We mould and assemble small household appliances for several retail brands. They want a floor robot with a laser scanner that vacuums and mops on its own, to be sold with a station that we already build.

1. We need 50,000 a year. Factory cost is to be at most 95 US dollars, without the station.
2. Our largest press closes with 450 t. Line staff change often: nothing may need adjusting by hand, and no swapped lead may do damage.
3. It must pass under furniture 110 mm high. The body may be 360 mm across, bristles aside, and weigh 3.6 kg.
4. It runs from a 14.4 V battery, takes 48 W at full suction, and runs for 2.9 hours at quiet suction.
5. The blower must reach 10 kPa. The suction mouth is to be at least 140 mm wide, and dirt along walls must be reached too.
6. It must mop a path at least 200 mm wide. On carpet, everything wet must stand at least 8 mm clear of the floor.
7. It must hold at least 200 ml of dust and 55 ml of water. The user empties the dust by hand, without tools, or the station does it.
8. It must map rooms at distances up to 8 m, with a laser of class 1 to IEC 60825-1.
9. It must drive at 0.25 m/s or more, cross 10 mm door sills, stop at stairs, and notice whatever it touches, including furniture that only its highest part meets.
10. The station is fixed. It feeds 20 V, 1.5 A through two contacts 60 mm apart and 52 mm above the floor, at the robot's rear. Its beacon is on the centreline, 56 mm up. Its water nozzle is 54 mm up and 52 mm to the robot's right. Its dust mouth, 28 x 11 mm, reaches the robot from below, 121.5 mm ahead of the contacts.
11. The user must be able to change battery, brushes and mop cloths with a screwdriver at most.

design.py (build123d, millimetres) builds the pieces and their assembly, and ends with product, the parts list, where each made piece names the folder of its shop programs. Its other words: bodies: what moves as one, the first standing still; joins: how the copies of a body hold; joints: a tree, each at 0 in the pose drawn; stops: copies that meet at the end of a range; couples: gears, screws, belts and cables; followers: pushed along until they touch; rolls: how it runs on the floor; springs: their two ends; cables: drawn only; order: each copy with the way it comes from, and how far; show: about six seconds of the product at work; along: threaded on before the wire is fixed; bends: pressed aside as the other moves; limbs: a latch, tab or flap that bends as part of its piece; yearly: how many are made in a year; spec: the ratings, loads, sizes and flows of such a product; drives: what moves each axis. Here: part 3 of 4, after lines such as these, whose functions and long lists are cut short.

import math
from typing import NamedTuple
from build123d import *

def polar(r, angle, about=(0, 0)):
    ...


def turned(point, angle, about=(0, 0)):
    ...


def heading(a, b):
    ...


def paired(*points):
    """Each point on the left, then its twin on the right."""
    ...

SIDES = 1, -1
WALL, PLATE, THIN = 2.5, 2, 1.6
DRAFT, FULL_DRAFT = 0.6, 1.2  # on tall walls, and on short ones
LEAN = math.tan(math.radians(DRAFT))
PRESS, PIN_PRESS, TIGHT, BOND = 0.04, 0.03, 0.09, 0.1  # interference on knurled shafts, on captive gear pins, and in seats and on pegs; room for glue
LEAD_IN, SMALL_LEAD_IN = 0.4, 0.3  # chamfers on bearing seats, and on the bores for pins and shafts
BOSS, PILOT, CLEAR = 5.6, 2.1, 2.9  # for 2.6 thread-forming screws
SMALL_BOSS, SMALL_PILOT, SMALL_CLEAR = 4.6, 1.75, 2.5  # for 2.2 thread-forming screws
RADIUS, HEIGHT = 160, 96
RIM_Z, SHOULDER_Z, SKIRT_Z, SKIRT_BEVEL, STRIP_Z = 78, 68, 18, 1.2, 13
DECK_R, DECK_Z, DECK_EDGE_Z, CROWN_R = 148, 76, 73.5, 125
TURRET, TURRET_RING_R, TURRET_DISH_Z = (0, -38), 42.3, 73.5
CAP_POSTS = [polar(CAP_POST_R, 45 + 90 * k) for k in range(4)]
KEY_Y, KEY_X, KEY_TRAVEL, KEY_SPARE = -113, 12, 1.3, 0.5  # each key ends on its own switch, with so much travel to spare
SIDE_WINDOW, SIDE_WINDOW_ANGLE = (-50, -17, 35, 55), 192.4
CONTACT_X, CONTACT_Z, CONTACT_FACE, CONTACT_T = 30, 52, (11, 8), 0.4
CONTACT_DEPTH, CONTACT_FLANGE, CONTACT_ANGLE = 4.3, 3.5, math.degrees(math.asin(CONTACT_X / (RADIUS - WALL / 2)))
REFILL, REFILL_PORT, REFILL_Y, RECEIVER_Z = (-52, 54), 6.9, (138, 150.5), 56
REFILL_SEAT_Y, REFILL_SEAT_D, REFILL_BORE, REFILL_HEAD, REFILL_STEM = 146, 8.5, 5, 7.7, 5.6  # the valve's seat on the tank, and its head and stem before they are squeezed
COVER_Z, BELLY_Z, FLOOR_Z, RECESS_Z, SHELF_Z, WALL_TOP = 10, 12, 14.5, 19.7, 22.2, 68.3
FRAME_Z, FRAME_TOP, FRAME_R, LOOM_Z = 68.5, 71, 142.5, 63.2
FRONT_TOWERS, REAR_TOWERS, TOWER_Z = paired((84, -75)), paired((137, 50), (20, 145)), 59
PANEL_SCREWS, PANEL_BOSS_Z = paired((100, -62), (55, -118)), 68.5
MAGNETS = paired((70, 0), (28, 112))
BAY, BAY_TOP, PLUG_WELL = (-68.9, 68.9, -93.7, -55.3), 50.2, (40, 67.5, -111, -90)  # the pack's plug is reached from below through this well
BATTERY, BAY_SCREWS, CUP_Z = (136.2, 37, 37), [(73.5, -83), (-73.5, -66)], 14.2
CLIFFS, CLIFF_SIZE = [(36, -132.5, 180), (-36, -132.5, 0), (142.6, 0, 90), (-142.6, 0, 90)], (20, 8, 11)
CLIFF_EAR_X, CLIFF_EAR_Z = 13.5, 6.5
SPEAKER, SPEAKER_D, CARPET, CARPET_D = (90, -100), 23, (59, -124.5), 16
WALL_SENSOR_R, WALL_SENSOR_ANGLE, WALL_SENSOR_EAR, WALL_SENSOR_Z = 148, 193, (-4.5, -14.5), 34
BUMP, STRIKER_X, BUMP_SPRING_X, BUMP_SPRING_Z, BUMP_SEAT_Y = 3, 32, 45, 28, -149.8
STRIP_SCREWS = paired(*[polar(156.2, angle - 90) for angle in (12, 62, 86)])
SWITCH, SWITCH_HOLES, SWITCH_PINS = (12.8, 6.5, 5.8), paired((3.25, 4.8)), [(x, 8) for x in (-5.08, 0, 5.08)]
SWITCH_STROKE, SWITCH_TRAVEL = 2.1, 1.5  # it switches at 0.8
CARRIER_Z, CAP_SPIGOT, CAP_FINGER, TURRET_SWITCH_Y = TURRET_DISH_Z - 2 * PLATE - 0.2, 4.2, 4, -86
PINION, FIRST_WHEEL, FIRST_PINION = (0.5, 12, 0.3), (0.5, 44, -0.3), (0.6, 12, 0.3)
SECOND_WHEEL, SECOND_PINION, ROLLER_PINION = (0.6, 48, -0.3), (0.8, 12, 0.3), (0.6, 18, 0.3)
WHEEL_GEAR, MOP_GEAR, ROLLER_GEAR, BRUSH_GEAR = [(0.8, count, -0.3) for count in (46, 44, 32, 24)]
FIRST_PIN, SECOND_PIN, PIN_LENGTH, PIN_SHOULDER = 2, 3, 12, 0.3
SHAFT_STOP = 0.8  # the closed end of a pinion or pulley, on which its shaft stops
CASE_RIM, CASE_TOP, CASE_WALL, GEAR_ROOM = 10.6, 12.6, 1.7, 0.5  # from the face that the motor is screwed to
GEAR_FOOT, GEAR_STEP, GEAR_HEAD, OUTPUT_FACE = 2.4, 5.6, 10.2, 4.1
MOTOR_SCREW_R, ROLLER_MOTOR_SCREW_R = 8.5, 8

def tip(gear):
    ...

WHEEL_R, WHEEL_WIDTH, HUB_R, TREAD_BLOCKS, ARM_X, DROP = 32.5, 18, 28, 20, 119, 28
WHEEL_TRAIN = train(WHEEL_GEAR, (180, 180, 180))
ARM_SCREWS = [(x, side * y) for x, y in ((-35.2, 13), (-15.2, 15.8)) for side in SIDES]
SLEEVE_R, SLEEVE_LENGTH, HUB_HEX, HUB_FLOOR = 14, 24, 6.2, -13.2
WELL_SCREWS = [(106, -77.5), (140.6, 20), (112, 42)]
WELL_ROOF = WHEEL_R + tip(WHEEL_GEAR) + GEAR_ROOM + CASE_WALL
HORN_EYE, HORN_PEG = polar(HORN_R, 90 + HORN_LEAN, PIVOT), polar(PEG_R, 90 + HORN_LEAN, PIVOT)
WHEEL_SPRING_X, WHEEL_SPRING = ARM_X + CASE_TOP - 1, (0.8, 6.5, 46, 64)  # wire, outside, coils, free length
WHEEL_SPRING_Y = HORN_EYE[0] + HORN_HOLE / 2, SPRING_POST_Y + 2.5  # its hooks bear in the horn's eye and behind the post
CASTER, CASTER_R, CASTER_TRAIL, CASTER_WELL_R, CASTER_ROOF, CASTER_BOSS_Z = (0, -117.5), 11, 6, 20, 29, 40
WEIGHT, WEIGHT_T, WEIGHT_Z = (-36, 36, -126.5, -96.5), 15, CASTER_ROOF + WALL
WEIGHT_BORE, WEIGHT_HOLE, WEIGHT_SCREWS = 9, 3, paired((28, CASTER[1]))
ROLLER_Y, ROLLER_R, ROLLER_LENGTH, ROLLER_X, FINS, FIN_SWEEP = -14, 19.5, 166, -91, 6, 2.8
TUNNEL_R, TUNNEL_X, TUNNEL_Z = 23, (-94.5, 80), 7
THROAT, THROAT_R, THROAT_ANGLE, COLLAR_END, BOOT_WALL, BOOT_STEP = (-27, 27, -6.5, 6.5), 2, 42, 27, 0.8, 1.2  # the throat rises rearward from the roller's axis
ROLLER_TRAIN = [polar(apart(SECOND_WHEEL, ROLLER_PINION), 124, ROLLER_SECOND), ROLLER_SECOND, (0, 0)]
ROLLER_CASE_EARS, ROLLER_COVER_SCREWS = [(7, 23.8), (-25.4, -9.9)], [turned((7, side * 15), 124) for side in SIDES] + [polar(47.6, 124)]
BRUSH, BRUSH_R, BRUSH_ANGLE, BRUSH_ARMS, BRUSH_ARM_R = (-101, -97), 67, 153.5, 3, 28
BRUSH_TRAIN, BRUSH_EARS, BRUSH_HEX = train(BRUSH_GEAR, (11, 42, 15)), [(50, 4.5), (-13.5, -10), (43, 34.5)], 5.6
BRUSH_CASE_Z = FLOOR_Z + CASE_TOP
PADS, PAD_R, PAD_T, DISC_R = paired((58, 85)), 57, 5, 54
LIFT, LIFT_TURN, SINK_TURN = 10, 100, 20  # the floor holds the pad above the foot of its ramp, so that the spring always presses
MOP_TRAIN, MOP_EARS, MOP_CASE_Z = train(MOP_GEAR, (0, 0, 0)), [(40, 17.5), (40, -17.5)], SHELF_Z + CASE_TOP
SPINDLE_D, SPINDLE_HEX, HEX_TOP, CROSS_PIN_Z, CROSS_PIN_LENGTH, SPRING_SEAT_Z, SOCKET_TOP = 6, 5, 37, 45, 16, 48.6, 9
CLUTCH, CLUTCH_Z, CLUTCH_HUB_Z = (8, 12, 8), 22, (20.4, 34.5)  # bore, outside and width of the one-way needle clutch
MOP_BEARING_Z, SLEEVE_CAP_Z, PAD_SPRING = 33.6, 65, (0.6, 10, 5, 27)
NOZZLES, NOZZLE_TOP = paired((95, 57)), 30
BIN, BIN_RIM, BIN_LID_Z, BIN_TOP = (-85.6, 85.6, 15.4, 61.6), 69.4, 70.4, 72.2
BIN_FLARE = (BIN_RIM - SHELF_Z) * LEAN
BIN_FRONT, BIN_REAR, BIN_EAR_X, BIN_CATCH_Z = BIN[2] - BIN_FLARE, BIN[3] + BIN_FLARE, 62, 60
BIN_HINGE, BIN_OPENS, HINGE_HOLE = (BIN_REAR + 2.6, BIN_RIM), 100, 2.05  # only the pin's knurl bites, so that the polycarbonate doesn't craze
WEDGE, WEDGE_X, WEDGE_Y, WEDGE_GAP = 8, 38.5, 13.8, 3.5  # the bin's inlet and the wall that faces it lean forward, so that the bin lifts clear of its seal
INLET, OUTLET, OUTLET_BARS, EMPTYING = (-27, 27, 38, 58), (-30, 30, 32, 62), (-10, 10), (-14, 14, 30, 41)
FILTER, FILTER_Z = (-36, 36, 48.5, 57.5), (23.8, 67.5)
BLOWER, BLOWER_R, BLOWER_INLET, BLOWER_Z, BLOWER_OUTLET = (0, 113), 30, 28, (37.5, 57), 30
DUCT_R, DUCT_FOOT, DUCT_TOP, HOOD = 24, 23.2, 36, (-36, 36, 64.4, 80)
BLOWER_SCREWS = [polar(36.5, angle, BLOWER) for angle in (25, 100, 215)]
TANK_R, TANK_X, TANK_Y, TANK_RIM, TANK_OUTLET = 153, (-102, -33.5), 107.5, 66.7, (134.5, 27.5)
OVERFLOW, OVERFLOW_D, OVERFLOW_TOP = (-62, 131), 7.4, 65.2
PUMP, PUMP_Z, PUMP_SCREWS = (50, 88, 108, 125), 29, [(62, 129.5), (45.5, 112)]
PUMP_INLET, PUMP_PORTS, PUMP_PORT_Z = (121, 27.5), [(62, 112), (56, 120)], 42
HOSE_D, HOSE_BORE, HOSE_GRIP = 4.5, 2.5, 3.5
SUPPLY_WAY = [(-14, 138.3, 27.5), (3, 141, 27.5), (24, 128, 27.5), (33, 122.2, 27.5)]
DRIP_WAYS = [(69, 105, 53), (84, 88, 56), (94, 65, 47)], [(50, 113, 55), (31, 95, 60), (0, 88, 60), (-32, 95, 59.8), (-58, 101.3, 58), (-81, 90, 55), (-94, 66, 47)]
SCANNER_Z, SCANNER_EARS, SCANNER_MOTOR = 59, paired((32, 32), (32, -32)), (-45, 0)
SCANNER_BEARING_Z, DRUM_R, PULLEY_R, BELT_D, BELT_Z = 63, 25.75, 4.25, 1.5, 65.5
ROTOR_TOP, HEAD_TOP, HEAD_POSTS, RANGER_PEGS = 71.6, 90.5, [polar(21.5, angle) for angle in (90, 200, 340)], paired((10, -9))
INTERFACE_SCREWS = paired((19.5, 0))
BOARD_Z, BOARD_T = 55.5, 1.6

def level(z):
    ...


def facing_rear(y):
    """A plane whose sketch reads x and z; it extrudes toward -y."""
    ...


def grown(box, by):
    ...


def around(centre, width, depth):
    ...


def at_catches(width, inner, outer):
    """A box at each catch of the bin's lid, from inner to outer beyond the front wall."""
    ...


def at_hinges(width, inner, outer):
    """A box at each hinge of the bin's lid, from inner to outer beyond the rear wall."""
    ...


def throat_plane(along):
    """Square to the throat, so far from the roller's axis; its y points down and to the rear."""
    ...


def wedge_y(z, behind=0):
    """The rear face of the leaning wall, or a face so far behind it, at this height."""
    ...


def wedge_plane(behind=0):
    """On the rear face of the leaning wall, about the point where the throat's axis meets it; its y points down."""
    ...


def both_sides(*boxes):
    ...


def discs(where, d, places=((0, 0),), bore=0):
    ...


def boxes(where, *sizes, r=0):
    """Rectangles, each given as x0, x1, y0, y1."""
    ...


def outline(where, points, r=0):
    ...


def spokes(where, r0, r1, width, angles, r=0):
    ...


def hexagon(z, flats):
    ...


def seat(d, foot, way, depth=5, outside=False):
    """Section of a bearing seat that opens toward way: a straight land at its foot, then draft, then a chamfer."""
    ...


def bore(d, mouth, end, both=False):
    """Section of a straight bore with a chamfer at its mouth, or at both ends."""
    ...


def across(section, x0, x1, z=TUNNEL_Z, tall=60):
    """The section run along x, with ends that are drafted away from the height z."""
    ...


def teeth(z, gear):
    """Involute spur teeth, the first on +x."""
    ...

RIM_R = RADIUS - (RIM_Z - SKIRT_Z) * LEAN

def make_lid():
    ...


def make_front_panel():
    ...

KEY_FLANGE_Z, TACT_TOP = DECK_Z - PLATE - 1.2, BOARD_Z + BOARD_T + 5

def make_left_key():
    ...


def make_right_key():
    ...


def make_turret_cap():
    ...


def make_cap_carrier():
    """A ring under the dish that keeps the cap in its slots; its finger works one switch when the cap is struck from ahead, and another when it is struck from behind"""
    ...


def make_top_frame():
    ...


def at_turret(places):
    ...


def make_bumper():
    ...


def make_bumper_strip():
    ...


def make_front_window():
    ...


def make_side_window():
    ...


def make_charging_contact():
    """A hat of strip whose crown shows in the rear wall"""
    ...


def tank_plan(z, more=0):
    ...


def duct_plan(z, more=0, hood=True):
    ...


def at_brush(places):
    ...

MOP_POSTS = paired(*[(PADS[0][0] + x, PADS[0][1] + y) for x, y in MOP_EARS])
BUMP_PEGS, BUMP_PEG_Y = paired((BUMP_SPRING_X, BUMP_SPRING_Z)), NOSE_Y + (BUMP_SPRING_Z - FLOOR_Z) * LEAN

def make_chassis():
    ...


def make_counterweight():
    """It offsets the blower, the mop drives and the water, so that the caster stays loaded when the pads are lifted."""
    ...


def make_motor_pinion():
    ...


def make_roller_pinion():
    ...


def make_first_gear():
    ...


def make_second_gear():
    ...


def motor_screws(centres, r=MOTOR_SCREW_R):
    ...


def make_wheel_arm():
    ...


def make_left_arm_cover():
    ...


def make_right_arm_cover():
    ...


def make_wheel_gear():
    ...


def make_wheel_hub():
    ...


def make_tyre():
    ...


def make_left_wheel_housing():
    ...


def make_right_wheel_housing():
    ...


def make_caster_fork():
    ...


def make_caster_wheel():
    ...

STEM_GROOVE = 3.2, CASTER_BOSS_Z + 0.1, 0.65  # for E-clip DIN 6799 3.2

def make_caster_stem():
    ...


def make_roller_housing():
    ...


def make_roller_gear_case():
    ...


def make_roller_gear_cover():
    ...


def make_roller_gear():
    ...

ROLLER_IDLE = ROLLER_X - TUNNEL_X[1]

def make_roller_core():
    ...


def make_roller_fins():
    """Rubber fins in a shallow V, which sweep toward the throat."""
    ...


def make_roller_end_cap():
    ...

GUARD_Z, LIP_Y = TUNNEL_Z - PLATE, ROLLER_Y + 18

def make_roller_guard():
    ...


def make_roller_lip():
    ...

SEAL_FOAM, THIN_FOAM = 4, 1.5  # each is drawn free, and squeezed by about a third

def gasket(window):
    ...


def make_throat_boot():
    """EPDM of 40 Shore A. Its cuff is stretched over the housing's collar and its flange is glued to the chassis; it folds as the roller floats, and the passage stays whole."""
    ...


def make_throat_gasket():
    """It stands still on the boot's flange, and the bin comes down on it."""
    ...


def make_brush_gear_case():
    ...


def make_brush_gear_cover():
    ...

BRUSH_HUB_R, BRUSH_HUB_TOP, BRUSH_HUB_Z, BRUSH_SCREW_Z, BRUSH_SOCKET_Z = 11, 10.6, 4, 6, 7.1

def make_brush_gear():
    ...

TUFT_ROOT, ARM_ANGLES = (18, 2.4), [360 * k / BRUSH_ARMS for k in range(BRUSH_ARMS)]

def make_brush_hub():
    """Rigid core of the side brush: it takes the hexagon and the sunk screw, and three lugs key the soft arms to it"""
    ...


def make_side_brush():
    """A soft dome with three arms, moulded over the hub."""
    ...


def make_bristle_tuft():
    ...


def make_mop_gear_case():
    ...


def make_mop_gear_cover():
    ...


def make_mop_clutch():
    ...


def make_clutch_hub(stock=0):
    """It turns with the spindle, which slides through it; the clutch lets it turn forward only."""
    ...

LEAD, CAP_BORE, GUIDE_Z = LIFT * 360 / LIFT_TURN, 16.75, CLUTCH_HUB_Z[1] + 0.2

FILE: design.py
def make_left_mop_gear():
    """Forward, its crown drives both ends of the cross pin at the feet of two helical ramps, and the spring presses the pad down.

    In reverse the clutch holds the spindle, and the pin climbs the ramps until it stalls the motor; turning forward lets it down again.
    """
    top, ramp, over = MOP_CASE_Z - GEAR_FOOT, CROSS_PIN_Z - 1.38, 7
    foot, start, crest = top - OUTPUT_FACE, ramp - LEAD * (SINK_TURN + over) / 360, CROSS_PIN_Z + LIFT + 1.8
    journal, collar = (17 + TIGHT) / 2, (CAP_BORE + TIGHT) / 2  # seats for bearing 6803 and for the cap; the hollow keeps their grip off the bores
    sleeve = [(6.2, top), (9.9, top), (9.8, MOP_BEARING_Z), (journal, MOP_BEARING_Z), (journal, MOP_BEARING_Z + 2.9), (collar, MOP_BEARING_Z + 5), (collar - 0.04, start - 0.5),
              (8.2, start - 0.1), (7.9, crest - SMALL_LEAD_IN), (7.9 - SMALL_LEAD_IN, crest), (6.65, crest)]
    with BuildPart() as gear:
        extrude(teeth(foot, MOP_GEAR), OUTPUT_FACE)
        extrude(discs(foot, 2 * tip(MOP_GEAR) - 7.5), 2.1, mode=Mode.SUBTRACT)
        revolve(outline(Plane.XZ, sleeve), Axis.Z)
        extrude(discs(top, 10.4), start - top, taper=FULL_DRAFT)
        revolve(bore(CLUTCH[0] + 0.1, foot + 2.1, GUIDE_Z), Axis.Z, mode=Mode.SUBTRACT)
        revolve(bore(SPINDLE_D + 0.15, start, GUIDE_Z), Axis.Z, mode=Mode.SUBTRACT)
        with BuildLine() as helix:
            Helix(LEAD, LEAD * (SINK_TURN + LIFT_TURN + 2 * over) / 360, 7.3, center=(0, 0, start))
        air = sweep(boxes(Plane.XZ, (5.6, 9, start, crest + 1)), helix.line, is_frenet=True, mode=Mode.PRIVATE)
        for turn in 0, 180:
            add(air.rotate(Axis.Z, turn - SINK_TURN - over), mode=Mode.SUBTRACT)
            for angle, z, side in ((-SINK_TURN, start + 0.6, -1), (LIFT_TURN, ramp + LIFT + 0.3, 1)):  # faces that stop the pin
                extrude(outline(z, [turned(p, turn + angle) for p in ((5.5, 0), (9.5, 0), (9.5, side * 1.02), (5.5, side * 1.02))], 0.2), 17, taper=-DRAFT, mode=Mode.SUBTRACT)
    return gear.part


def make_right_mop_gear():
    return mirror(make_left_mop_gear(), Plane.XZ)


SPRING_SPIGOT = PAD_SPRING[1] - 2 * PAD_SPRING[0] - 0.4
SPINDLE_HEAD = [(SPINDLE_D / 2, SPRING_SEAT_Z - 1.2), (5.2, SPRING_SEAT_Z - 1.2), (5.2, SPRING_SEAT_Z), (SPRING_SPIGOT / 2, SPRING_SEAT_Z), (SPRING_SPIGOT / 2 - 0.3, SPRING_SEAT_Z + 1.2), (0, SPRING_SEAT_Z + 1.2)]
SPINDLE_POINT = [(0, PAD_T), (SPINDLE_HEX / 2 - SMALL_LEAD_IN, PAD_T), (SPINDLE_HEX / math.sqrt(3), PAD_T + 0.7)]


def make_sleeve_cap():
    """Pressed on the sleeve; the tower's roof keeps it there."""
    foot = MOP_BEARING_Z + 5
    with BuildPart() as cap:
        extrude(discs(foot, 20), SLEEVE_CAP_Z + 1.5 - foot, taper=DRAFT)
        extrude(discs(foot, CAP_BORE), SLEEVE_CAP_Z - foot, taper=DRAFT, mode=Mode.SUBTRACT)
        extrude(discs(foot, CAP_BORE + 2 * SMALL_LEAD_IN), SMALL_LEAD_IN + 0.1, taper=45, mode=Mode.SUBTRACT)
        extrude(discs(SLEEVE_CAP_Z, SPRING_SPIGOT, bore=SPRING_SPIGOT - 2.4), -2.5)  # seat for the spring
    return cap.part


def make_mop_spindle():
    r = SPINDLE_D / 2
    with BuildPart() as spindle:
        revolve(outline(Plane.XZ, [*SPINDLE_POINT, (r, PAD_T + 0.9), *SPINDLE_HEAD]), Axis.Z)
        with BuildSketch(level(PAD_T)):
            Circle(SPINDLE_D)
            RegularPolygon(SPINDLE_HEX / 2, 6, major_radius=False, mode=Mode.SUBTRACT)
        extrude(amount=HEX_TOP - PAD_T, mode=Mode.SUBTRACT)
        extrude(discs(Plane.YZ, 2 - PRESS / 2, [(0, CROSS_PIN_Z)]), SPINDLE_D, both=True, mode=Mode.SUBTRACT)
        extrude(discs(Plane.YZ.offset(r), 2 + 2 * SMALL_LEAD_IN, [(0, CROSS_PIN_Z)]), -2 * SMALL_LEAD_IN, taper=45, mode=Mode.SUBTRACT)
    return spindle.part


def make_mop_disc():
    top = PAD_T + PLATE
    with BuildPart() as disc:
        with BuildSketch(level(PAD_T)):
            Circle(DISC_R)
            with PolarLocations(0, 6, 30):  # windows through which the water reaches the pad
                SlotArc(Edge.make_circle(46, start_angle=-18, end_angle=18), 9, mode=Mode.SUBTRACT)
        extrude(amount=PLATE)
        extrude(discs(top, 2 * DISC_R, bore=2 * DISC_R - 3.4), 1.5, taper=5)
        extrude(spokes(top, 4, DISC_R - 1, 1.4, range(0, 360, 60)), 1.4, taper=5)
        extrude(discs(top, 9.4), SOCKET_TOP - top)
        extrude(discs(PAD_T, 29, bore=26), -3)  # centres the pad
        extrude(discs(PAD_T, 9.4, bore=6 + BOND), -2.6)  # socket for the magnet
        extrude(hexagon(PAD_T, SPINDLE_HEX + 0.1), SOCKET_TOP - PAD_T, taper=-DRAFT, mode=Mode.SUBTRACT)
    return disc.part


def make_mop_pad():
    with BuildPart() as pad:
        extrude(discs(0, 2 * PAD_R, bore=30), PAD_T)
    return pad.part


# Dust path and water
def bin_recess(wall):
    """Section of the recess that clears the leaning wall, with the inlet in its back."""
    top = 65 + wall
    return outline(Plane.YZ, [(0, SHELF_Z), (wedge_y(SHELF_Z, WEDGE_GAP + wall), SHELF_Z), (wedge_y(top, WEDGE_GAP + wall), top), (0, top)])


def outlet_openings(y):
    """The bars between them keep the duct's gasket from springing in as the bin slides by."""
    x0, x1, z0, z1 = OUTLET
    edges = [x0, *[x + side * THIN / 2 for x in OUTLET_BARS for side in (-1, 1)], x1]
    return boxes(facing_rear(y), *[(a, b, z0, z1) for a, b in zip(edges[::2], edges[1::2])], r=3)


def make_dust_bin():
    floor, (hinge_y, hinge_z) = SHELF_Z + THIN, BIN_HINGE
    x, y = FILTER[1] + 0.1, FILTER[2] - 0.1
    with BuildPart() as dust_bin:
        extrude(boxes(SHELF_Z, BIN, r=4), BIN_RIM - SHELF_Z, taper=-DRAFT)
        fillet(dust_bin.edges().group_by(Axis.Z)[0], 3)  # leads it in past the duct's gasket
        add(across(bin_recess(0), -WEDGE_X - 0.6, WEDGE_X + 0.6, SHELF_Z), mode=Mode.SUBTRACT)
        # Ledges for the lid's catches, and ears for its hinges
        extrude(boxes(BIN_RIM, *at_catches(8, -1, 0.8)), BIN_CATCH_Z - BIN_RIM, taper=DRAFT)
        with BuildSketch(Plane.YZ, mode=Mode.PRIVATE) as ear:
            add(discs(0, 4.8, [BIN_HINGE]))
            add(outline(0, [(BIN_REAR - 1, hinge_z), (hinge_y + 2.4, hinge_z), (hinge_y + 2.3, hinge_z - 1.2), (BIN_REAR - 1, hinge_z - 6.5)]))
            add(discs(0, HINGE_HOLE, [BIN_HINGE]), mode=Mode.SUBTRACT)
        for x0, x1, _, _ in at_hinges(9, 0, 0):
            for a in x0, x1 - 2.35:
                add(across(ear.sketch, a, a + 2.35, hinge_z))
        with BuildPart(mode=Mode.SUBTRACT) as hollow:
            extrude(boxes(floor, grown(BIN, -THIN), r=2.4), BIN_RIM, taper=-DRAFT)
            fillet(hollow.edges().group_by(Axis.Z)[0], 1.4)
            add(across(bin_recess(THIN), -WEDGE_X - 0.6 - THIN, WEDGE_X + 0.6 + THIN, SHELF_Z), mode=Mode.SUBTRACT)
        for guide in both_sides((x, x + 2.4, y - 2.4, BIN[3] - 0.4)), both_sides((x - 4, x + 2.2, y - 2.3, y)):  # guides for the filter
            extrude(boxes(floor, *guide), FILTER_Z[1] - 0.3 - floor, taper=DRAFT)
        extrude(boxes(facing_rear(BIN[2] + 12), INLET, r=3), 12, mode=Mode.SUBTRACT)
        extrude(outlet_openings(BIN[3] + 2), 5, mode=Mode.SUBTRACT)
        extrude(outlet_openings(BIN[3] - 0.4), -0.9, taper=-20, mode=Mode.SUBTRACT)
        extrude(boxes(SHELF_Z, EMPTYING, r=3), THIN, mode=Mode.SUBTRACT)
    return dust_bin.part


FLAP, FLAP_T, FLAP_ROOT = (-30, 30, -15, 13), 0.8, -10.5


def make_inlet_flap():
    """Its top edge is glued. The air lifts it; when the blower stops it lies on the leaning inlet and keeps the dirt in."""
    with BuildPart() as flap:
        extrude(boxes(0, FLAP, r=3), FLAP_T)
    return flap.part


BIN_LID_WINDOWS, CATCH_WIDTH = at_catches(8, -0.1, 1), 7
THUMB_TAB = [(2.3, BIN_LID_Z), (2.45, BIN_CATCH_Z - 1.6), (5.2, BIN_CATCH_Z - 4.4)]  # the outer face of a catch, by its distance from the wall
HINGE_RIB, HINGE_RIB_LENGTH = 1.4, 16  # a rib over each knuckle bears a push on the open lid

def make_bin_lid():
    grips = both_sides((5, 23, 25, 44))
    rib, front = grown(BIN, BIN_FLARE - 3.3), FILTER[2] - 0.1
    hook = [(1, BIN_LID_Z), *THUMB_TAB, (4.3, BIN_CATCH_Z - 5.3), (1.2, BIN_CATCH_Z - 2.4), (0.1, BIN_CATCH_Z - 0.5), (0.1, BIN_CATCH_Z), (0.88, BIN_CATCH_Z)]
    hinge_y, hinge_z = BIN_HINGE
    heel = turned((BIN_REAR - 2.8 * LEAN, hinge_z - 2.8), BIN_OPENS, BIN_HINGE)  # it meets the wall when the lid is open
    with BuildPart() as lid:
        with BuildSketch(level(BIN_LID_Z)):
            add(boxes(0, grown(BIN, BIN_FLARE), r=4 + BIN_FLARE))
            add(boxes(0, *at_catches(11.6, -2, THUMB_TAB[0][0]), r=1))
            add(boxes(0, *BIN_LID_WINDOWS), mode=Mode.SUBTRACT)
        extrude(amount=BIN_TOP - BIN_LID_Z)
        # Catches that the thumbs pull open, and the knuckles of the hinges
        with BuildSketch(Plane.YZ, mode=Mode.PRIVATE) as knuckle:
            add(discs(0, 4.4, [BIN_HINGE]))
            add(outline(0, [(BIN_REAR - 1, BIN_TOP), (heel[0] + 0.05, BIN_TOP), heel, (hinge_y, hinge_z - 2.1), (hinge_y - 2.1, hinge_z), (hinge_y - 2.3, BIN_LID_Z), (BIN_REAR - 1, BIN_LID_Z)]))
            add(outline(0, [(BIN_REAR - HINGE_RIB_LENGTH, BIN_TOP), (heel[0] + 0.05, BIN_TOP), (hinge_y, BIN_TOP + HINGE_RIB), (BIN_REAR - 4, BIN_TOP + HINGE_RIB)]))
            add(discs(0, 2.2, [BIN_HINGE]), mode=Mode.SUBTRACT)
        for x in BIN_EAR_X, -BIN_EAR_X:
            extrude(outline(Plane.YZ.offset(x), [(BIN_FRONT - out, z) for out, z in hook]), CATCH_WIDTH / 2, both=True)
            add(across(knuckle.sketch, x - 2, x + 2, BIN_LID_Z, 6))
        # Stiffening rib inside the gasket, and ribs that hold the filter down and against its seal
        with BuildSketch(level(BIN_LID_Z)):
            add(boxes(0, rib, r=2.4))
            add(boxes(0, grown(rib, -1.2), r=1.2), mode=Mode.SUBTRACT)
            add(boxes(0, (-30, 30, front + 4, front + 5.2)))
        extrude(amount=FILTER_Z[1] + 0.1 - BIN_LID_Z)
        extrude(boxes(BIN_LID_Z, (-30, 30, front - 1.3, front)), -6, taper=2)
        extrude(boxes(BIN_LID_Z, *[grown(grip, THIN) for grip in grips], r=5.6), -11, taper=3)  # pockets for finger and thumb
        extrude(boxes(BIN_TOP, *grips, r=4), -11.2, taper=3, mode=Mode.SUBTRACT)
    return lid.part


def make_bin_gasket():
    with BuildPart() as part:
        extrude(boxes(0, grown(BIN, BIN_FLARE), r=4 + BIN_FLARE), THIN_FOAM)
        extrude(boxes(0, grown(BIN, BIN_FLARE - 3.1), r=1.4), THIN_FOAM, mode=Mode.SUBTRACT)
    return part.part


def make_filter_seal():
    return gasket(OUTLET)


def make_emptying_flap():
    """The robot's suction draws it shut, and the station's opens it."""
    with BuildPart() as flap:
        extrude(boxes(0, grown(EMPTYING, 3.5), r=3), PLATE)
    return flap.part


HOOD_TOP = FRAME_Z - 0.1  # leaves room for the gate's stub under the top frame


def make_air_duct():
    with BuildPart() as duct:
        extrude(boxes(DUCT_FOOT, HOOD, r=2.5), HOOD_TOP - DUCT_FOOT, taper=DRAFT)
        extrude(duct_plan(DUCT_FOOT, hood=False), DUCT_TOP - DUCT_FOOT, taper=DRAFT)
        extrude(boxes(DUCT_FOOT, grown(HOOD, -1.8), r=1), HOOD_TOP - 1.8 - DUCT_FOOT, taper=DRAFT, mode=Mode.SUBTRACT)
        extrude(duct_plan(DUCT_FOOT, -1.8, hood=False), DUCT_TOP - 1.8 - DUCT_FOOT, taper=DRAFT, mode=Mode.SUBTRACT)
        extrude(discs(DUCT_TOP, BLOWER_INLET, [BLOWER]), -2, mode=Mode.SUBTRACT)
        extrude(boxes(facing_rear(HOOD[2] + 3), OUTLET, r=3), 5, mode=Mode.SUBTRACT)
    return duct.part


def make_duct_gasket():
    """A mat that closes the duct from below and damps its noise."""
    x0, x1, y0, y1 = HOOD
    end = BLOWER[1] + DUCT_R
    with BuildPart() as mat:
        with BuildSketch() as plan:
            add(outline(0, [(x1, y0), (x1, y1), (DUCT_R, y1), (DUCT_R, end), (-DUCT_R, end), (-DUCT_R, y1), (x0, y1), (x0, y0)]))
            for corners, r in ((lambda v: v.Y > y1 + 1, DUCT_R - 0.1), (lambda v: abs(v.X) > DUCT_R + 1, 2.5), (lambda v: abs(v.X) < DUCT_R + 1 and v.Y < y1 + 1, 0.3)):
                fillet(plan.vertices().filter_by(corners), r)
        extrude(amount=THIN_FOAM)
    return mat.part


def make_filter_gasket():
    """Sponge with a slip film, over which the bin slides."""
    return gasket(OUTLET)


def make_blower_gasket():
    with BuildPart() as ring:
        extrude(discs(0, 44, bore=BLOWER_INLET + 2), 2)
    return ring.part


TANK_FLARE = (TANK_RIM - SHELF_Z) * LEAN


def make_water_tank():
    with BuildPart() as tank:
        extrude(tank_plan(SHELF_Z), TANK_RIM - SHELF_Z, taper=-DRAFT)
        extrude(discs(Plane.YZ.offset(TANK_X[1] - 1), 3.6, [TANK_OUTLET]), 6, taper=3)
        extrude(discs(facing_rear(REFILL_SEAT_Y), REFILL_SEAT_D, [REFILL]), 6, taper=-FULL_DRAFT)  # seat for the refill valve
        extrude(tank_plan(SHELF_Z + THIN, -THIN), TANK_RIM, taper=-DRAFT, mode=Mode.SUBTRACT)
        extrude(discs(Plane.YZ.offset(TANK_X[1] - 3), 1.3, [TANK_OUTLET]), 9, taper=-DRAFT, mode=Mode.SUBTRACT)
        extrude(discs(facing_rear(REFILL_SEAT_Y), REFILL_BORE, [REFILL]), REFILL_SEAT_Y - REFILL_Y[0], mode=Mode.SUBTRACT)
        # The standpipe is its only vent: it leads a surplus out under the chassis onto the right pad, and ends above the water when the robot lies on its back
        extrude(discs(SHELF_Z, OVERFLOW_D, [OVERFLOW]), OVERFLOW_TOP - SHELF_Z, taper=DRAFT)
        extrude(discs(SHELF_Z, OVERFLOW_D, [OVERFLOW]), RECESS_Z - 0.3 - SHELF_Z)
        extrude(discs(RECESS_Z - 0.3, OVERFLOW_D - 2.8, [OVERFLOW]), OVERFLOW_TOP - RECESS_Z + 0.3, taper=DRAFT, mode=Mode.SUBTRACT)
    return tank.part


def make_tank_lid():
    with BuildPart() as lid:
        extrude(tank_plan(TANK_RIM, TANK_FLARE), WALL_TOP - TANK_RIM)
        with BuildSketch(level(TANK_RIM)):  # tongue that locates it for welding
            add(tank_plan(0, TANK_FLARE - THIN - 0.1))
            add(tank_plan(0, TANK_FLARE - THIN - 1.2), mode=Mode.SUBTRACT)
        extrude(amount=-2)
    return lid.part


# Scanner
def make_scanner_base():
    top = SCANNER_Z + PLATE
    with BuildPart() as base:
        with BuildSketch(level(SCANNER_Z)):
            Circle(DRUM_R + 4.5)
            SlotCenterPoint((SCANNER_MOTOR[0] / 2, 0), SCANNER_MOTOR, 28)
            for ear in SCANNER_EARS:
                SlotCenterPoint((ear[0] / 2, ear[1] / 2), ear, 8)
            add(discs(0, CLEAR, SCANNER_EARS + [(SCANNER_MOTOR[0], side * MOTOR_SCREW_R) for side in SIDES]), mode=Mode.SUBTRACT)
            add(discs(0, 6.5, [SCANNER_MOTOR]), mode=Mode.SUBTRACT)
        extrude(amount=PLATE)
        extrude(discs(top, 2 * DRUM_R + 9, bore=2 * DRUM_R + 6), 1.6)
        extrude(discs(top, 19.4), SCANNER_BEARING_Z - top)
        revolve(seat(17, SCANNER_BEARING_Z, 1, outside=True), Axis.Z)  # seat for bearing 6803
        extrude(discs(SCANNER_Z, 13.6), 10, taper=DRAFT, mode=Mode.SUBTRACT)
        extrude(discs(top, SMALL_BOSS, INTERFACE_SCREWS), 4.5, taper=DRAFT)
        extrude(discs(SCANNER_Z, SMALL_PILOT, INTERFACE_SCREWS), 5.3, taper=DRAFT, mode=Mode.SUBTRACT)
    return base.part


def make_scanner_rotor():
    foot, under = SCANNER_BEARING_Z, ROTOR_TOP - THIN
    lean = (ROTOR_TOP - BELT_Z) * LEAN
    with BuildPart() as rotor:
        revolve(outline(Plane.XZ, [(4, ROTOR_TOP), (DRUM_R - lean, ROTOR_TOP), (DRUM_R + 0.01, BELT_Z - 0.9), (DRUM_R + 1.75, BELT_Z - 1.1), (DRUM_R + 1.75, foot + 0.2), (DRUM_R - 1.5, foot + 0.2),
                                   (DRUM_R - 1.6, under), (14.9, under), (14.7, foot), (12.1, foot), (11.7, under), (4, under)]), Axis.Z)
        revolve(seat(26, foot + 5, -1), Axis.Z, mode=Mode.SUBTRACT)  # seat for bearing 6803
        extrude(discs(ROTOR_TOP, SMALL_BOSS + 0.2, HEAD_POSTS), HEAD_TOP - THIN - ROTOR_TOP, taper=DRAFT)
        extrude(discs(HEAD_TOP - THIN, SMALL_PILOT, HEAD_POSTS), -16, taper=DRAFT, mode=Mode.SUBTRACT)
        extrude(discs(ROTOR_TOP, 2 + TIGHT, RANGER_PEGS), 3)
    return rotor.part


HEAD_WINDOW, RANGER_HEIGHT = (-16, 16, 76.5, 85), 14.5


def make_scanner_hood():
    foot = BELT_Z + 1.1
    with BuildPart() as hood:
        extrude(discs(foot, 2 * DRUM_R + 3.5), HEAD_TOP - foot, taper=DRAFT)
        fillet(hood.edges().sort_by(Axis.Z)[-1], 1)
        extrude(discs(foot, 2 * DRUM_R + 0.3), HEAD_TOP - THIN - foot, taper=DRAFT, mode=Mode.SUBTRACT)
        extrude(discs(HEAD_TOP - THIN, 2, RANGER_PEGS), ROTOR_TOP + RANGER_HEIGHT + 0.15 - HEAD_TOP + THIN)  # these keep the ranging module on its pegs
        extrude(discs(HEAD_TOP, SMALL_CLEAR, HEAD_POSTS), -THIN, mode=Mode.SUBTRACT)
        extrude(boxes(facing_rear(-18), HEAD_WINDOW, r=3), 12, mode=Mode.SUBTRACT)
    return hood.part


def make_scanner_pulley():
    groove = [(2, -2.2), (2, -1.3), (0, -0.7), (0, 0.7), (2, 1.3), (2, 2.2)]
    with BuildPart() as pulley:
        revolve(outline(Plane.XZ, [(0, -2.2), *[(PULLEY_R + r, z) for r, z in groove], (0, 2.2)]), Axis.Z)
        revolve(bore(2 - PRESS, -2.2, 2.2 - SHAFT_STOP), Axis.Z, mode=Mode.SUBTRACT)
    return pulley.part


BUMP_SPRING = 0.35, 5.5, 5, 16
SPRING_LENGTHS = {"wheel": WHEEL_SPRING_Y[1] - WHEEL_SPRING_Y[0], "pad": SLEEVE_CAP_Z - SPRING_SEAT_Z, "bumper": BUMP_PEG_Y - BUMP_SEAT_Y}


def coil(spring, length):
    with BuildPart() as part:
        extrude(discs(0, spring[1], bore=spring[1] - 2 * spring[0]), length)
    return part.part


def make_wheel_spring():
    return coil(WHEEL_SPRING, SPRING_LENGTHS["wheel"])


def make_pad_spring():
    return coil(PAD_SPRING, SPRING_LENGTHS["pad"])


def make_bumper_spring():
    return coil(BUMP_SPRING, SPRING_LENGTHS["bumper"])


# Standard parts and bought units
def pan_screw(d, length, head, height, point):
    with BuildPart() as screw:
        revolve(outline(Plane.XZ, [(0, -length), (d / 2 - point[0], -length), (d / 2, point[1] - length), (d / 2, 0), (head / 2, 0), (head / 2, height * 0.55), (head / 3, height), (0, height)]), Axis.Z)
        extrude(boxes(height, around((0, 0), d, d / 4), around((0, 0), d / 4, d)), -height / 2, mode=Mode.SUBTRACT)
    return screw.part


def tapping_screw(d, length):
    return pan_screw(d, length, 1.9 * d, 0.83 * d, (0.4 * d, 0.8 * d))


def make_motor_screw():
    """It has a locking patch on its thread"""
    return pan_screw(2.5, 5, 5, 2.1, (0.3, 0.3))


def dowel(d, length):
    with BuildPart() as pin:
        extrude(discs(0, d), length)
        chamfer(pin.edges().filter_by(GeomType.CIRCLE), min(d / 10, length / 10))
    return pin.part


def make_hinge_pin():
    """The straight knurl at its outer end holds in the bin's outer ear."""
    with BuildPart() as pin:
        add(dowel(2, 10))
        with BuildSketch(level(7.2)):
            with PolarLocations((HINGE_HOLE + TIGHT) / 2 - 0.2, 12):
                RegularPolygon(0.2, 4)
        extrude(amount=2.5)
    return pin.part


def ring(outer, bore, width):
    with BuildPart() as part:
        extrude(discs(0, outer, bore=bore), width)
    return part.part


def inner_ring(bore, outer):
    return ring(bore + 0.325 * (outer - bore), bore, 5)


def outer_ring(bore, outer):
    return ring(outer, bore + 0.375 * (outer - bore), 5)


def make_stem_clip():
    with BuildPart() as clip:
        with BuildSketch():
            add(discs(0, 7, bore=3.2))
            add(outline(0, [(0, -1.3), (4, -1.7), (4, 1.7), (0, 1.3)]), mode=Mode.SUBTRACT)
        extrude(amount=0.6)
    return clip.part


def make_scanner_belt():
    """Drawn as fitted, stretched by 8%."""
    big, small, span = DRUM_R + BELT_D / 2, PULLEY_R + BELT_D / 2, -SCANNER_MOTOR[0]
    leaves = 180 - math.degrees(math.acos((big - small) / span))
    with BuildPart() as belt:
        with BuildLine() as path:
            ThreePointArc(polar(big, -leaves), (big, 0), polar(big, leaves))
            ThreePointArc(polar(small, leaves, SCANNER_MOTOR), (-span - small, 0), polar(small, -leaves, SCANNER_MOTOR))
            for side in SIDES:
                Line(polar(big, side * leaves), polar(small, side * leaves, SCANNER_MOTOR))
        sweep(discs(Plane(path.wire() @ 0, z_dir=path.wire() % 0), BELT_D), path.wire())
    return belt.part


LOW_SHAFT, RAISED_SHAFT, SCANNER_SHAFT = [end - SHAFT_STOP for end in (GEAR_FOOT + OUTPUT_FACE, GEAR_HEAD, BELT_Z + 2.2 - SCANNER_Z)]
# Can diameter, length, screw radius, shaft diameter, shaft length
MOTORS = {"370": (24.4, 30.8, MOTOR_SCREW_R, 2, LOW_SHAFT), "395": (27.7, 46.6, ROLLER_MOTOR_SCREW_R, 2.3, RAISED_SHAFT), "320": (24.4, 18.3, MOTOR_SCREW_R, 2, RAISED_SHAFT),
          "300": (24.4, 12.3, MOTOR_SCREW_R, 2, SCANNER_SHAFT)}


def motor_can(size, encoder=False):
    d, length, screw_r, shaft, _ = MOTORS[size]
    with BuildPart() as can:
        extrude(discs(0, d), -length)
        chamfer(can.edges().filter_by(GeomType.CIRCLE), 0.5)
        extrude(discs(0, 6.3), 1.7)
        extrude(discs(-length, 8), -2)
        extrude(boxes(-length, around((0, screw_r), 2, 0.5), around((0, -screw_r), 2, 0.5)), -2)
        if encoder:
            extrude(discs(-length - 2, 22), -1.2)
            extrude(boxes(-length - 3.2, (-9.5, -6, -5, 5)), -3)
        extrude(discs(0, 2.5, [(0, side * screw_r) for side in SIDES]), -3.5, mode=Mode.SUBTRACT)
        extrude(discs(2, shaft + 0.06), -length - 6, mode=Mode.SUBTRACT)
    return can.part


def motor_rotor(size, encoder=False):
    _, length, _, shaft, reach = MOTORS[size]
    with BuildPart() as rotor:
        extrude(discs(reach, shaft), -reach - length - (4 if encoder else 1.5))
        if encoder:
            extrude(discs(-length - 3.8, 10), -2)
    return rotor.part


def make_blower():
    foot, top = BLOWER_Z
    mouth = [turned(p, BLOWER_OUTLET) for p in ((0, -BLOWER_R), (38, -BLOWER_R), (38, -12), (0, -12))]
    passage = [turned(p, BLOWER_OUTLET) for p in ((0, 1.5 - BLOWER_R), (39, 1.5 - BLOWER_R), (39, -13.5), (0, -13.5))]
    ears = [(x - BLOWER[0], y - BLOWER[1]) for x, y in BLOWER_SCREWS]
    with BuildPart() as blower:
        with BuildSketch(level(foot)):
            Circle(BLOWER_R)
            add(outline(0, mouth))
        extrude(amount=top - foot)
        extrude(discs(top, 30), 9)
        fillet(blower.edges().sort_by(Axis.Z)[-1], 2)
        with BuildSketch(level(foot)):
            for ear in ears:
                SlotCenterPoint((ear[0] * 0.9, ear[1] * 0.9), ear, 7)
            add(discs(0, CLEAR, ears), mode=Mode.SUBTRACT)
        extrude(amount=PLATE)
        with BuildSketch(level(foot + 1.5)):
            Circle(BLOWER_R - 1.5)
            add(outline(0, passage))
        extrude(amount=top - foot - 3, mode=Mode.SUBTRACT)
        extrude(discs(foot, BLOWER_INLET), 1.5, mode=Mode.SUBTRACT)
        extrude(discs(top - 2, 3.06), 9, mode=Mode.SUBTRACT)
    return blower.part


def make_blower_impeller():
    foot, top = BLOWER_Z
    with BuildPart() as impeller:
        extrude(discs(top - 4, 48), 1.5)
        extrude(discs(top - 4, 3), 10.9)
        with BuildSketch(level(top - 4)):
            with PolarLocations(17, 9):
                Rectangle(15, 1, rotation=-45)
        extrude(amount=foot + 2.5 - top + 4)
    return impeller.part


def make_pump():
    x0, x1, y0, y1 = PUMP
    with BuildPart() as pump:
        extrude(boxes(SHELF_Z + 0.3, (x0, x0 + 18, y0, y1), r=2), 15.5)
        extrude(discs(Plane.YZ.offset(x0 + 18), 15, [((y0 + y1) / 2, SHELF_Z + 8)]), x1 - x0 - 18)
        with BuildSketch(level(PUMP_Z)):
            for ear, angle in zip(PUMP_SCREWS, (-90, 0)):
                SlotCenterPoint(polar(2.5, angle, ear), ear, 6.6)
            add(discs(0, CLEAR, PUMP_SCREWS), mode=Mode.SUBTRACT)
        extrude(amount=PLATE)
        extrude(discs(SHELF_Z + 15, 3, PUMP_PORTS, bore=1.4), PUMP_PORT_Z - SHELF_Z - 15)
        extrude(discs(Plane.YZ.offset(x0), 3, [PUMP_INLET], bore=1.4), -4)
    return pump.part


def make_refill_valve():
    """Its rubber body plugs both the tank and the rear wall, so that a spill stays outside; its shoulder takes the push of the station's nozzle."""
    with BuildPart() as valve:
        extrude(discs(0, REFILL_HEAD), REFILL_Y[1] - REFILL_SEAT_Y)
        chamfer(valve.edges().sort_by(Axis.Z)[-1], 0.5)
        extrude(discs(0, REFILL_STEM), REFILL_Y[1] - REFILL_Y[0])
        chamfer(valve.edges().sort_by(Axis.Z)[-1], 0.6)
        extrude(discs(0, 3), 9, mode=Mode.SUBTRACT)
    return valve.part


def hose(start, out, way, end, into):
    """It leaves one nipple's tip heading out, and is pushed onto the other heading into."""
    start, end = Vector(start), Vector(end)
    with BuildPart() as tube:
        with BuildLine() as path:
            Line(start - Vector(out) * HOSE_GRIP, start)
            Spline(start, *way, end, tangents=(out, into), tangent_scalars=(1, 1))
            Line(end, end + Vector(into) * HOSE_GRIP)
        sweep(discs(Plane(start - Vector(out) * HOSE_GRIP, z_dir=out), HOSE_D, bore=HOSE_BORE), path.wire())
    return tube.part


def make_supply_hose():
    return hose((TANK_X[1] + 5, *TANK_OUTLET), (1, 0, 0), SUPPLY_WAY, (PUMP[0] - 4, *PUMP_INLET), (1, 0, 0))


def drip_hose(k):
    return hose((*PUMP_PORTS[k], PUMP_PORT_Z), (0, 0, 1), DRIP_WAYS[k], (*NOZZLES[k], NOZZLE_TOP), (0, 0, -1))


def make_filter():
    x0, x1, y0, y1 = FILTER
    foot, top = FILTER_Z
    with BuildPart() as pleats:
        extrude(boxes(foot, FILTER), top - foot)
        for k in range(15):
            for y, way, x in ((y0, 1, x0 + 7 + 4 * k), (y1, -1, x0 + 9 + 4 * k)):
                extrude(outline(foot + 6, [(x - 1.6, y), (x + 1.6, y), (x, y + way * 7.5)]), top - foot - 10, mode=Mode.SUBTRACT)
    return pleats.part


def make_battery():
    length, width, height = BATTERY
    with BuildPart() as pack:
        extrude(boxes(Plane.YZ, (-width / 2, width / 2, 0, height), r=9.2), length / 2, both=True)
    return pack.part


def make_micro_switch():
    length, depth, height = SWITCH
    with BuildPart() as switch:
        extrude(boxes(0, (-length / 2, length / 2, 0, depth)), height)
        extrude(discs(0, 2, SWITCH_HOLES), height, mode=Mode.SUBTRACT)
        extrude(boxes(0.9, (-1.5, 1.5, 0, 1 + SWITCH_TRAVEL)), 3.1, mode=Mode.SUBTRACT)
    return switch.part


def make_board_switch():
    """The same switch for a board: two locating pegs, and three pins bent down at 5.08 pitch, which are drawn to the board's face"""
    with BuildPart() as switch:
        add(make_micro_switch())
        extrude(discs(SWITCH[2], 2, SWITCH_HOLES), -SWITCH[2])
        extrude(discs(0, 1.9, SWITCH_HOLES), -BOARD_T - 0.4)
        for x, y in SWITCH_PINS:
            extrude(boxes(3.1, (x - 0.45, x + 0.45, SWITCH[1], y + 0.2)), -0.4)
            extrude(boxes(0.1, around((x, y), 0.9, 0.4)), 3)
    return switch.part


def make_switch_plunger():
    with BuildPart() as plunger:
        extrude(boxes(0.95, (-1.45, 1.45, -SWITCH_STROKE, 1)), 3)
    return plunger.part


def make_key_switch():
    with BuildPart() as switch:
        extrude(boxes(0, around((0, 0), 6, 6)), 3.5)
        extrude(discs(2 - KEY_TRAVEL, 3.56), 2 + KEY_TRAVEL, mode=Mode.SUBTRACT)
    return switch.part


def make_key_switch_button():
    with BuildPart() as button:
        extrude(discs(2, 3.5), TACT_TOP - BOARD_Z - BOARD_T - 2)
    return button.part


def make_cliff_sensor():
    length, width, height = CLIFF_SIZE
    with BuildPart() as sensor:
        extrude(boxes(0, around((0, 0), length, width)), height)
        extrude(boxes(CLIFF_EAR_Z, (length / 2 - 2, CLIFF_EAR_X + 2.8, -2.8, 2.8), r=1.5), PLATE)
        extrude(discs(CLIFF_EAR_Z, SMALL_CLEAR, [(CLIFF_EAR_X, 0)]), PLATE, mode=Mode.SUBTRACT)
        extrude(discs(0, 5, paired((4.5, 0))), -1.6, taper=20)
    return sensor.part


def make_wall_sensor():
    x, y = WALL_SENSOR_EAR
    with BuildPart() as sensor:
        extrude(boxes(0, around((0, 0), 7, 20)), 16)
        extrude(boxes(0, (x - 3.2, x + 3.2, y - 3.2, -6), r=1.5), PLATE)
        extrude(discs(0, CLEAR, [WALL_SENSOR_EAR]), PLATE, mode=Mode.SUBTRACT)
        extrude(discs(Plane.YZ.offset(3.5), 6, [(-5, 11), (5, 11)]), 1, taper=20)
    return sensor.part


def make_front_sensor():
    with BuildPart() as sensor:
        extrude(boxes(0, (-19, 19, 0, 7)), -20)
        extrude(discs(Plane.XZ, 8, [(-12, -12), (0, -12), (12, -12)]), 1.5, taper=20)
    return sensor.part


def make_docking_receiver():
    with BuildPart() as receiver:
        extrude(discs(0, 7), 2.3)
        extrude(boxes(0, around((0, 0), 10, 10)), -5)
    return receiver.part


def make_carpet_sensor():
    return dowel(CARPET_D, 12)


def make_speaker():
    with BuildPart() as speaker:
        extrude(discs(0, SPEAKER_D), 3.5)
        extrude(discs(3.5, 13), 4)
        extrude(discs(0, SPEAKER_D - 4), 1.5, taper=70, mode=Mode.SUBTRACT)
    return speaker.part


def make_ranging_module():
    with BuildPart() as module:
        extrude(boxes(0, (-15, 15, -16, -2), r=1), RANGER_HEIGHT)
        extrude(boxes(0, (-15, 15, -2, -0.8)), 16)
        extrude(discs(facing_rear(-16), 7, paired((9.5, 9)), bore=4), 5)
        extrude(discs(0, 2, RANGER_PEGS), 3.5, mode=Mode.SUBTRACT)
    return module.part


def make_scanner_interface():
    with BuildPart() as module:
        extrude(boxes(0, (-23, 23, -14, 10), r=2), -PLATE)
        extrude(boxes(-PLATE, (-6, 6, -14, -9)), -3.4)
        extrude(discs(0, 12), 10.4)  # its coil stands close under the rotor
        extrude(discs(0, SMALL_CLEAR, INTERFACE_SCREWS), -PLATE, mode=Mode.SUBTRACT)
    return module.part


# Where the gearboxes lie
OVER = Rot(180, 0, 0)


def spot(xy, z, angle=0):
    return Location((*xy, z), angle)


def sideways(x, y, z, side=1):
    """A frame whose z points to that side of the robot and whose x points to the rear."""
    return Plane((x, y, z), (0, 1, 0), (side, 0, 0)).location


class Gearbox(NamedTuple):
    name: str
    frame: Location
    centres: list
    output: tuple
    raised: bool = False  # its motor pinion runs next to the cover
    angle: float = 0  # of the output gear

    @property
    def stages(self):
        """Pinion and wheel of each mesh, from the motor on."""
        first = [(PINION, FIRST_WHEEL), (FIRST_PINION, SECOND_WHEEL)] if len(self.centres) == 4 else [(ROLLER_PINION, SECOND_WHEEL)]
        return [*first, (SECOND_PINION, self.output)]

    @property
    def axis(self):
        return [round(v) for v in Plane(self.frame).z_dir]

    def point(self, xy, z=0):
        return [round(v, 3) for v in (self.frame * spot(xy, z)).position]

    def shaft(self, k, z=0):
        """Place of shaft k, counted from the motor, turned so that its teeth mesh."""
        angle = self.angle
        for i in reversed(range(k, len(self.stages))):
            (_, small, _), (_, large, _) = self.stages[i]
            line = heading(self.centres[i + 1], self.centres[i])
            angle = line + 180 + 180 / small - (angle - line) * large / small
        return self.frame * spot(self.centres[k], z, angle)

    def motor(self):
        return self.frame * spot(self.centres[0], 0, heading(*self.centres[:2]))

    def pinion(self):
        return self.shaft(0, GEAR_HEAD - OUTPUT_FACE if self.raised else GEAR_FOOT)

    def cluster(self, k):
        """Wheels lie in turn next to the floor and next to the cover."""
        return self.shaft(k, CASE_TOP) * OVER if self.raised == (k == 1) else self.shaft(k)

    def screws(self, places, z):
        return [self.frame * spot(place, z) for place in places]

    def motor_screws(self):
        return self.screws(motor_screws(self.centres, MOTOR_SCREW_R if len(self.centres) == 4 else ROLLER_MOTOR_SCREW_R), PLATE)


HANDS = "left", "right"
WHEELS = [Gearbox(f"{hand} wheel", sideways(side * ARM_X, 0, WHEEL_R, side), WHEEL_TRAIN, WHEEL_GEAR) for hand, side in zip(HANDS, SIDES)]
MOPS = [Gearbox(f"{hand} mop", spot(pad, MOP_CASE_Z, angle) * OVER, MOP_TRAIN, MOP_GEAR, angle=-angle) for hand, pad, angle in zip(HANDS, PADS, (0, 180))]
SWEEPER = Gearbox("side brush", spot(BRUSH, BRUSH_CASE_Z) * OVER, BRUSH_TRAIN, BRUSH_GEAR, True, -BRUSH_ANGLE)
ROLLER = Gearbox("roller", sideways(TUNNEL_X[1], ROLLER_Y, ROLLER_R), ROLLER_TRAIN, ROLLER_GEAR, True)
GEARBOXES = [*WHEELS, *MOPS, SWEEPER, ROLLER]
SCANNER_DRIVE, CASTER_AXLE = at_turret([SCANNER_MOTOR])[0], (0, CASTER[1] + CASTER_TRAIL, CASTER_R)
BOARD_TOP, WELL_TOP, BAY_Y = BOARD_Z + BOARD_T, WELL_ROOF + PLATE, (BAY[2] + BAY[3]) / 2


def from_below(places, z):
    return [spot(place, z) * OVER for place in places]


def from_above(places, z):
    return [spot(place, z) for place in places]


if __name__ == "__main__":
    screw, small_screw, strip_screw = tapping_screw(2.6, 8), tapping_screw(2.2, 6.5), tapping_screw(2.2, 9.5)
    key_switch, key_button, contact, magnet = make_key_switch(), make_key_switch_button(), make_charging_contact(), dowel(6, 2)
    motor_pinion, first_gear, second_gear, motor_screw = make_motor_pinion(), make_first_gear(), make_second_gear(), make_motor_screw()
    first_pin, second_pin, cross_pin = dowel(FIRST_PIN, PIN_LENGTH), dowel(SECOND_PIN, PIN_LENGTH), dowel(2, CROSS_PIN_LENGTH)
    arm, wheel_gear, hub, tyre, wheel_spring = make_wheel_arm(), make_wheel_gear(), make_wheel_hub(), make_tyre(), make_wheel_spring()
    wheel_motor, wheel_rotor, mop_motor, mop_rotor = motor_can("370", True), motor_rotor("370", True), motor_can("370"), motor_rotor("370")
    mop_case, mop_cover, sleeve_cap, spindle, disc, pad = make_mop_gear_case(), make_mop_gear_cover(), make_sleeve_cap(), make_mop_spindle(), make_mop_disc(), make_mop_pad()
    pad_spring, clutch, clutch_hub, bumper_spring, tuft = make_pad_spring(), make_mop_clutch(), make_clutch_hub(), make_bumper_spring(), make_bristle_tuft()
    switch, board_switch, plunger, cliff_sensor = make_micro_switch(), make_board_switch(), make_switch_plunger(), make_cliff_sensor()
    weight_screw, hinge_pin = tapping_screw(2.6, 22), make_hinge_pin()
    inner_688, outer_688, inner_6803, outer_6803 = inner_ring(8, 16), outer_ring(8, 16), inner_ring(17, 26), outer_ring(17, 26)
    turret, rearward = spot(TURRET, 0), Rot(-90, 0, 0)
    assembly = Compound(children=[
        Location() * make_chassis(),  # Chassis-1
        Location() * make_top_frame(),  # Top frame-1
        Location() * make_lid(),  # Lid-1
        Location() * make_front_panel(),  # Front panel-1
        Location() * make_left_key(),  # Left key-1
        Location() * make_right_key(),  # Right key-1
        turret * make_turret_cap(),  # Turret cap-1
        turret * make_cap_carrier(),  # Cap carrier-1
        *[place * magnet for place in from_below(MAGNETS, FRAME_TOP)],  # Frame magnet
        *[place * magnet for place in from_below(MAGNETS, DECK_Z - PLATE)],  # Lid magnet
        *[place * screw for place in from_below(FRONT_TOWERS + REAR_TOWERS, TOWER_Z - PLATE)],  # Frame screw
        *[place * small_screw for place in from_below(PANEL_SCREWS, PANEL_BOSS_Z - THIN)],  # Panel screw
        *[place * small_screw for place in from_below(at_turret(CAP_POSTS), CARRIER_Z)],  # Cap screw

        *[Rot(0, 0, -side * CONTACT_ANGLE) * Pos(0, RADIUS - 0.1, CONTACT_Z) * contact for side in SIDES],  # Charging contact
        Pos(0, RIM_R - WALL, RECEIVER_Z) * rearward * make_docking_receiver(),  # Docking receiver-1

        Location() * make_bumper(),  # Bumper-1
        Location() * make_bumper_strip(),  # Bumper strip-1
        Location() * make_front_window(),  # Front window-1
        Rot(0, 0, SIDE_WINDOW_ANGLE) * make_side_window(),  # Side window-1
        *[place * strip_screw for place in from_below(STRIP_SCREWS[:2], STRIP_Z + PLATE) + from_below(STRIP_SCREWS[2:], STRIP_Z)],  # Strip screw
        *[Pos(x, BUMP_SEAT_Y, z) * rearward * bumper_spring for x, z in BUMP_PEGS],  # Bumper spring

        *[box.pinion() * motor_pinion for box in GEARBOXES[:-1]],  # Motor pinion
        *[box.cluster(1) * first_gear for box in GEARBOXES[:-1]],  # First gear
        *[box.cluster(len(box.centres) - 2) * second_gear for box in GEARBOXES],  # Second gear
        *[box.shaft(1, PIN_SHOULDER) * first_pin for box in GEARBOXES[:-1]],  # First gear pin
        *[box.shaft(len(box.centres) - 2, PIN_SHOULDER) * second_pin for box in GEARBOXES],  # Second gear pin
        *[place * motor_screw for box in GEARBOXES for place in box.motor_screws()],  # Motor screw

        *[box.frame * arm for box in WHEELS],  # Wheel arm
        WHEELS[0].frame * make_left_arm_cover(),  # Left arm cover-1
        WHEELS[1].frame * make_right_arm_cover(),  # Right arm cover-1
        *[place * small_screw for box in WHEELS for place in box.screws(ARM_SCREWS, CASE_TOP)],  # Arm screw
        *[box.motor() * wheel_motor for box in WHEELS],  # Wheel motor
        *[box.motor() * wheel_rotor for box in WHEELS],  # Wheel motor rotor
        *[box.frame * Pos(0, 0, -5) * outer_688 for box in WHEELS],  # Wheel bearing outer ring
        *[box.frame * Pos(0, 0, -5) * inner_688 for box in WHEELS],  # Wheel bearing inner ring
        *[box.frame * wheel_gear for box in WHEELS],  # Wheel gear
        *[box.frame * hub for box in WHEELS],  # Wheel hub
        *[box.frame * tyre for box in WHEELS],  # Tyre
        *[box.frame * Pos(0, 0, HUB_FLOOR - PLATE) * OVER * screw for box in WHEELS],  # Hub screw
        Location() * make_left_wheel_housing(),  # Left wheel housing-1
        Location() * make_right_wheel_housing(),  # Right wheel housing-1
        *[place * screw for place in from_above(paired(*WELL_SCREWS), WHEEL_R + PLATE)],  # Housing screw
        *[Pos(side * WHEEL_SPRING_X, WHEEL_SPRING_Y[0], WHEEL_R + HORN_EYE[1]) * rearward * wheel_spring for side in SIDES],  # Wheel spring

        spot(CASTER, 0) * make_caster_fork(),  # Caster fork-1
        spot(CASTER, 0) * make_caster_stem(),  # Caster stem-1
        spot(CASTER, CASTER_ROOF - 0.8) * ring(9, 4.3, 0.8),  # Caster washer-1
        spot(CASTER, STEM_GROOVE[1]) * make_stem_clip(),  # Caster clip-1
        sideways(*CASTER_AXLE) * make_caster_wheel(),  # Caster wheel-1
        sideways(*CASTER_AXLE) * Pos(0, 0, -10) * dowel(3, 20),  # Caster axle-1
        Pos(0, 0, WEIGHT_Z) * make_counterweight(),  # Counterweight-1
        *[place * weight_screw for place in from_above(WEIGHT_SCREWS, WEIGHT_Z + WEIGHT_T)],  # Weight screw

        Location() * make_roller_housing(),  # Roller housing-1
        Location() * make_roller_guard(),  # Roller guard-1
        Pos(ROLLER_X, LIP_Y, 0.2) * Rot(90, 0, 0) * make_roller_lip(),  # Roller lip-1
        throat_plane(0).location * make_throat_boot(),  # Throat boot-1
        wedge_plane(BOOT_WALL).location * make_throat_gasket(),  # Throat gasket-1
        ROLLER.frame * make_roller_gear_case(),  # Roller gear case-1
        ROLLER.frame * make_roller_gear_cover(),  # Roller gear cover-1
        *[place * small_screw for place in ROLLER.screws(ROLLER_COVER_SCREWS, CASE_TOP)],  # Roller cover screw
        *[place * small_screw for place in ROLLER.screws(ROLLER_CASE_EARS, PLATE)],  # Roller case screw
        ROLLER.motor() * motor_can("395"),  # Roller motor-1
        ROLLER.motor() * motor_rotor("395"),  # Roller motor rotor-1
        ROLLER.pinion() * make_roller_pinion(),  # Roller pinion-1
        ROLLER.frame * make_roller_gear(),  # Roller gear-1
        ROLLER.frame * Pos(0, 0, PLATE - 5) * outer_ring(12, 21),  # Roller bearing outer ring-1
        ROLLER.frame * Pos(0, 0, PLATE - 5) * inner_ring(12, 21),  # Roller bearing inner ring-1
        ROLLER.frame * make_roller_core(),  # Roller core-1
        ROLLER.frame * make_roller_fins(),  # Roller fins-1
        ROLLER.frame * Pos(0, 0, ROLLER_IDLE) * outer_ring(10, 19),  # End bearing outer ring-1
        ROLLER.frame * Pos(0, 0, ROLLER_IDLE) * inner_ring(10, 19),  # End bearing inner ring-1
        ROLLER.frame * make_roller_end_cap(),  # Roller end cap-1

        SWEEPER.frame * make_brush_gear_case(),  # Brush gear case-1
        SWEEPER.frame * make_brush_gear_cover(),  # Brush gear cover-1
        *[place * screw for place in from_above(at_brush(BRUSH_EARS), BRUSH_CASE_Z)],  # Brush case screw
        SWEEPER.motor() * motor_can("320"),  # Brush motor-1
        SWEEPER.motor() * motor_rotor("320"),  # Brush motor rotor-1
        SWEEPER.shaft(3) * make_brush_gear(),  # Brush gear-1
        spot(BRUSH, 0, BRUSH_ANGLE) * make_brush_hub(),  # Brush hub-1
        spot(BRUSH, 0, BRUSH_ANGLE) * make_side_brush(),  # Side brush-1
        *[spot(BRUSH, 0, BRUSH_ANGLE + angle) * tuft for angle in ARM_ANGLES],  # Bristle tuft
        spot(BRUSH, BRUSH_SCREW_Z) * OVER * small_screw,  # Brush screw-1

        *[box.frame * mop_case for box in MOPS],  # Mop gear case
        *[box.frame * mop_cover for box in MOPS],  # Mop gear cover
        *[place * screw for place in from_above(MOP_POSTS, MOP_CASE_Z)],  # Mop case screw
        *[box.motor() * mop_motor for box in MOPS],  # Mop motor
        *[box.motor() * mop_rotor for box in MOPS],  # Mop motor rotor
        spot(PADS[0], 0) * make_left_mop_gear(),  # Left mop gear-1
        spot(PADS[1], 0) * make_right_mop_gear(),  # Right mop gear-1
        *[place * outer_6803 for place in from_above(PADS, MOP_BEARING_Z)],  # Mop bearing outer ring
        *[place * inner_6803 for place in from_above(PADS, MOP_BEARING_Z)],  # Mop bearing inner ring
        *[place * sleeve_cap for place in from_above(PADS, 0)],  # Sleeve cap
        *[place * spindle for place in from_above(PADS, 0)],  # Mop spindle
        *[sideways(x - CROSS_PIN_LENGTH / 2, y, CROSS_PIN_Z) * cross_pin for x, y in PADS],  # Cross pin
        *[place * pad_spring for place in from_above(PADS, SPRING_SEAT_Z)],  # Pad spring
        *[place * clutch for place in from_above(PADS, CLUTCH_Z)],  # Mop clutch
        *[place * clutch_hub for place in from_above(PADS, 0)],  # Clutch hub
        *[place * disc for place in from_above(PADS, 0)],  # Mop disc
        *[place * magnet for place in from_below(PADS, PAD_T)],  # Disc magnet
        *[place * pad for place in from_above(PADS, 0)],  # Mop pad

        Location() * make_dust_bin(),  # Dust bin-1
        Location() * make_bin_lid(),  # Bin lid-1
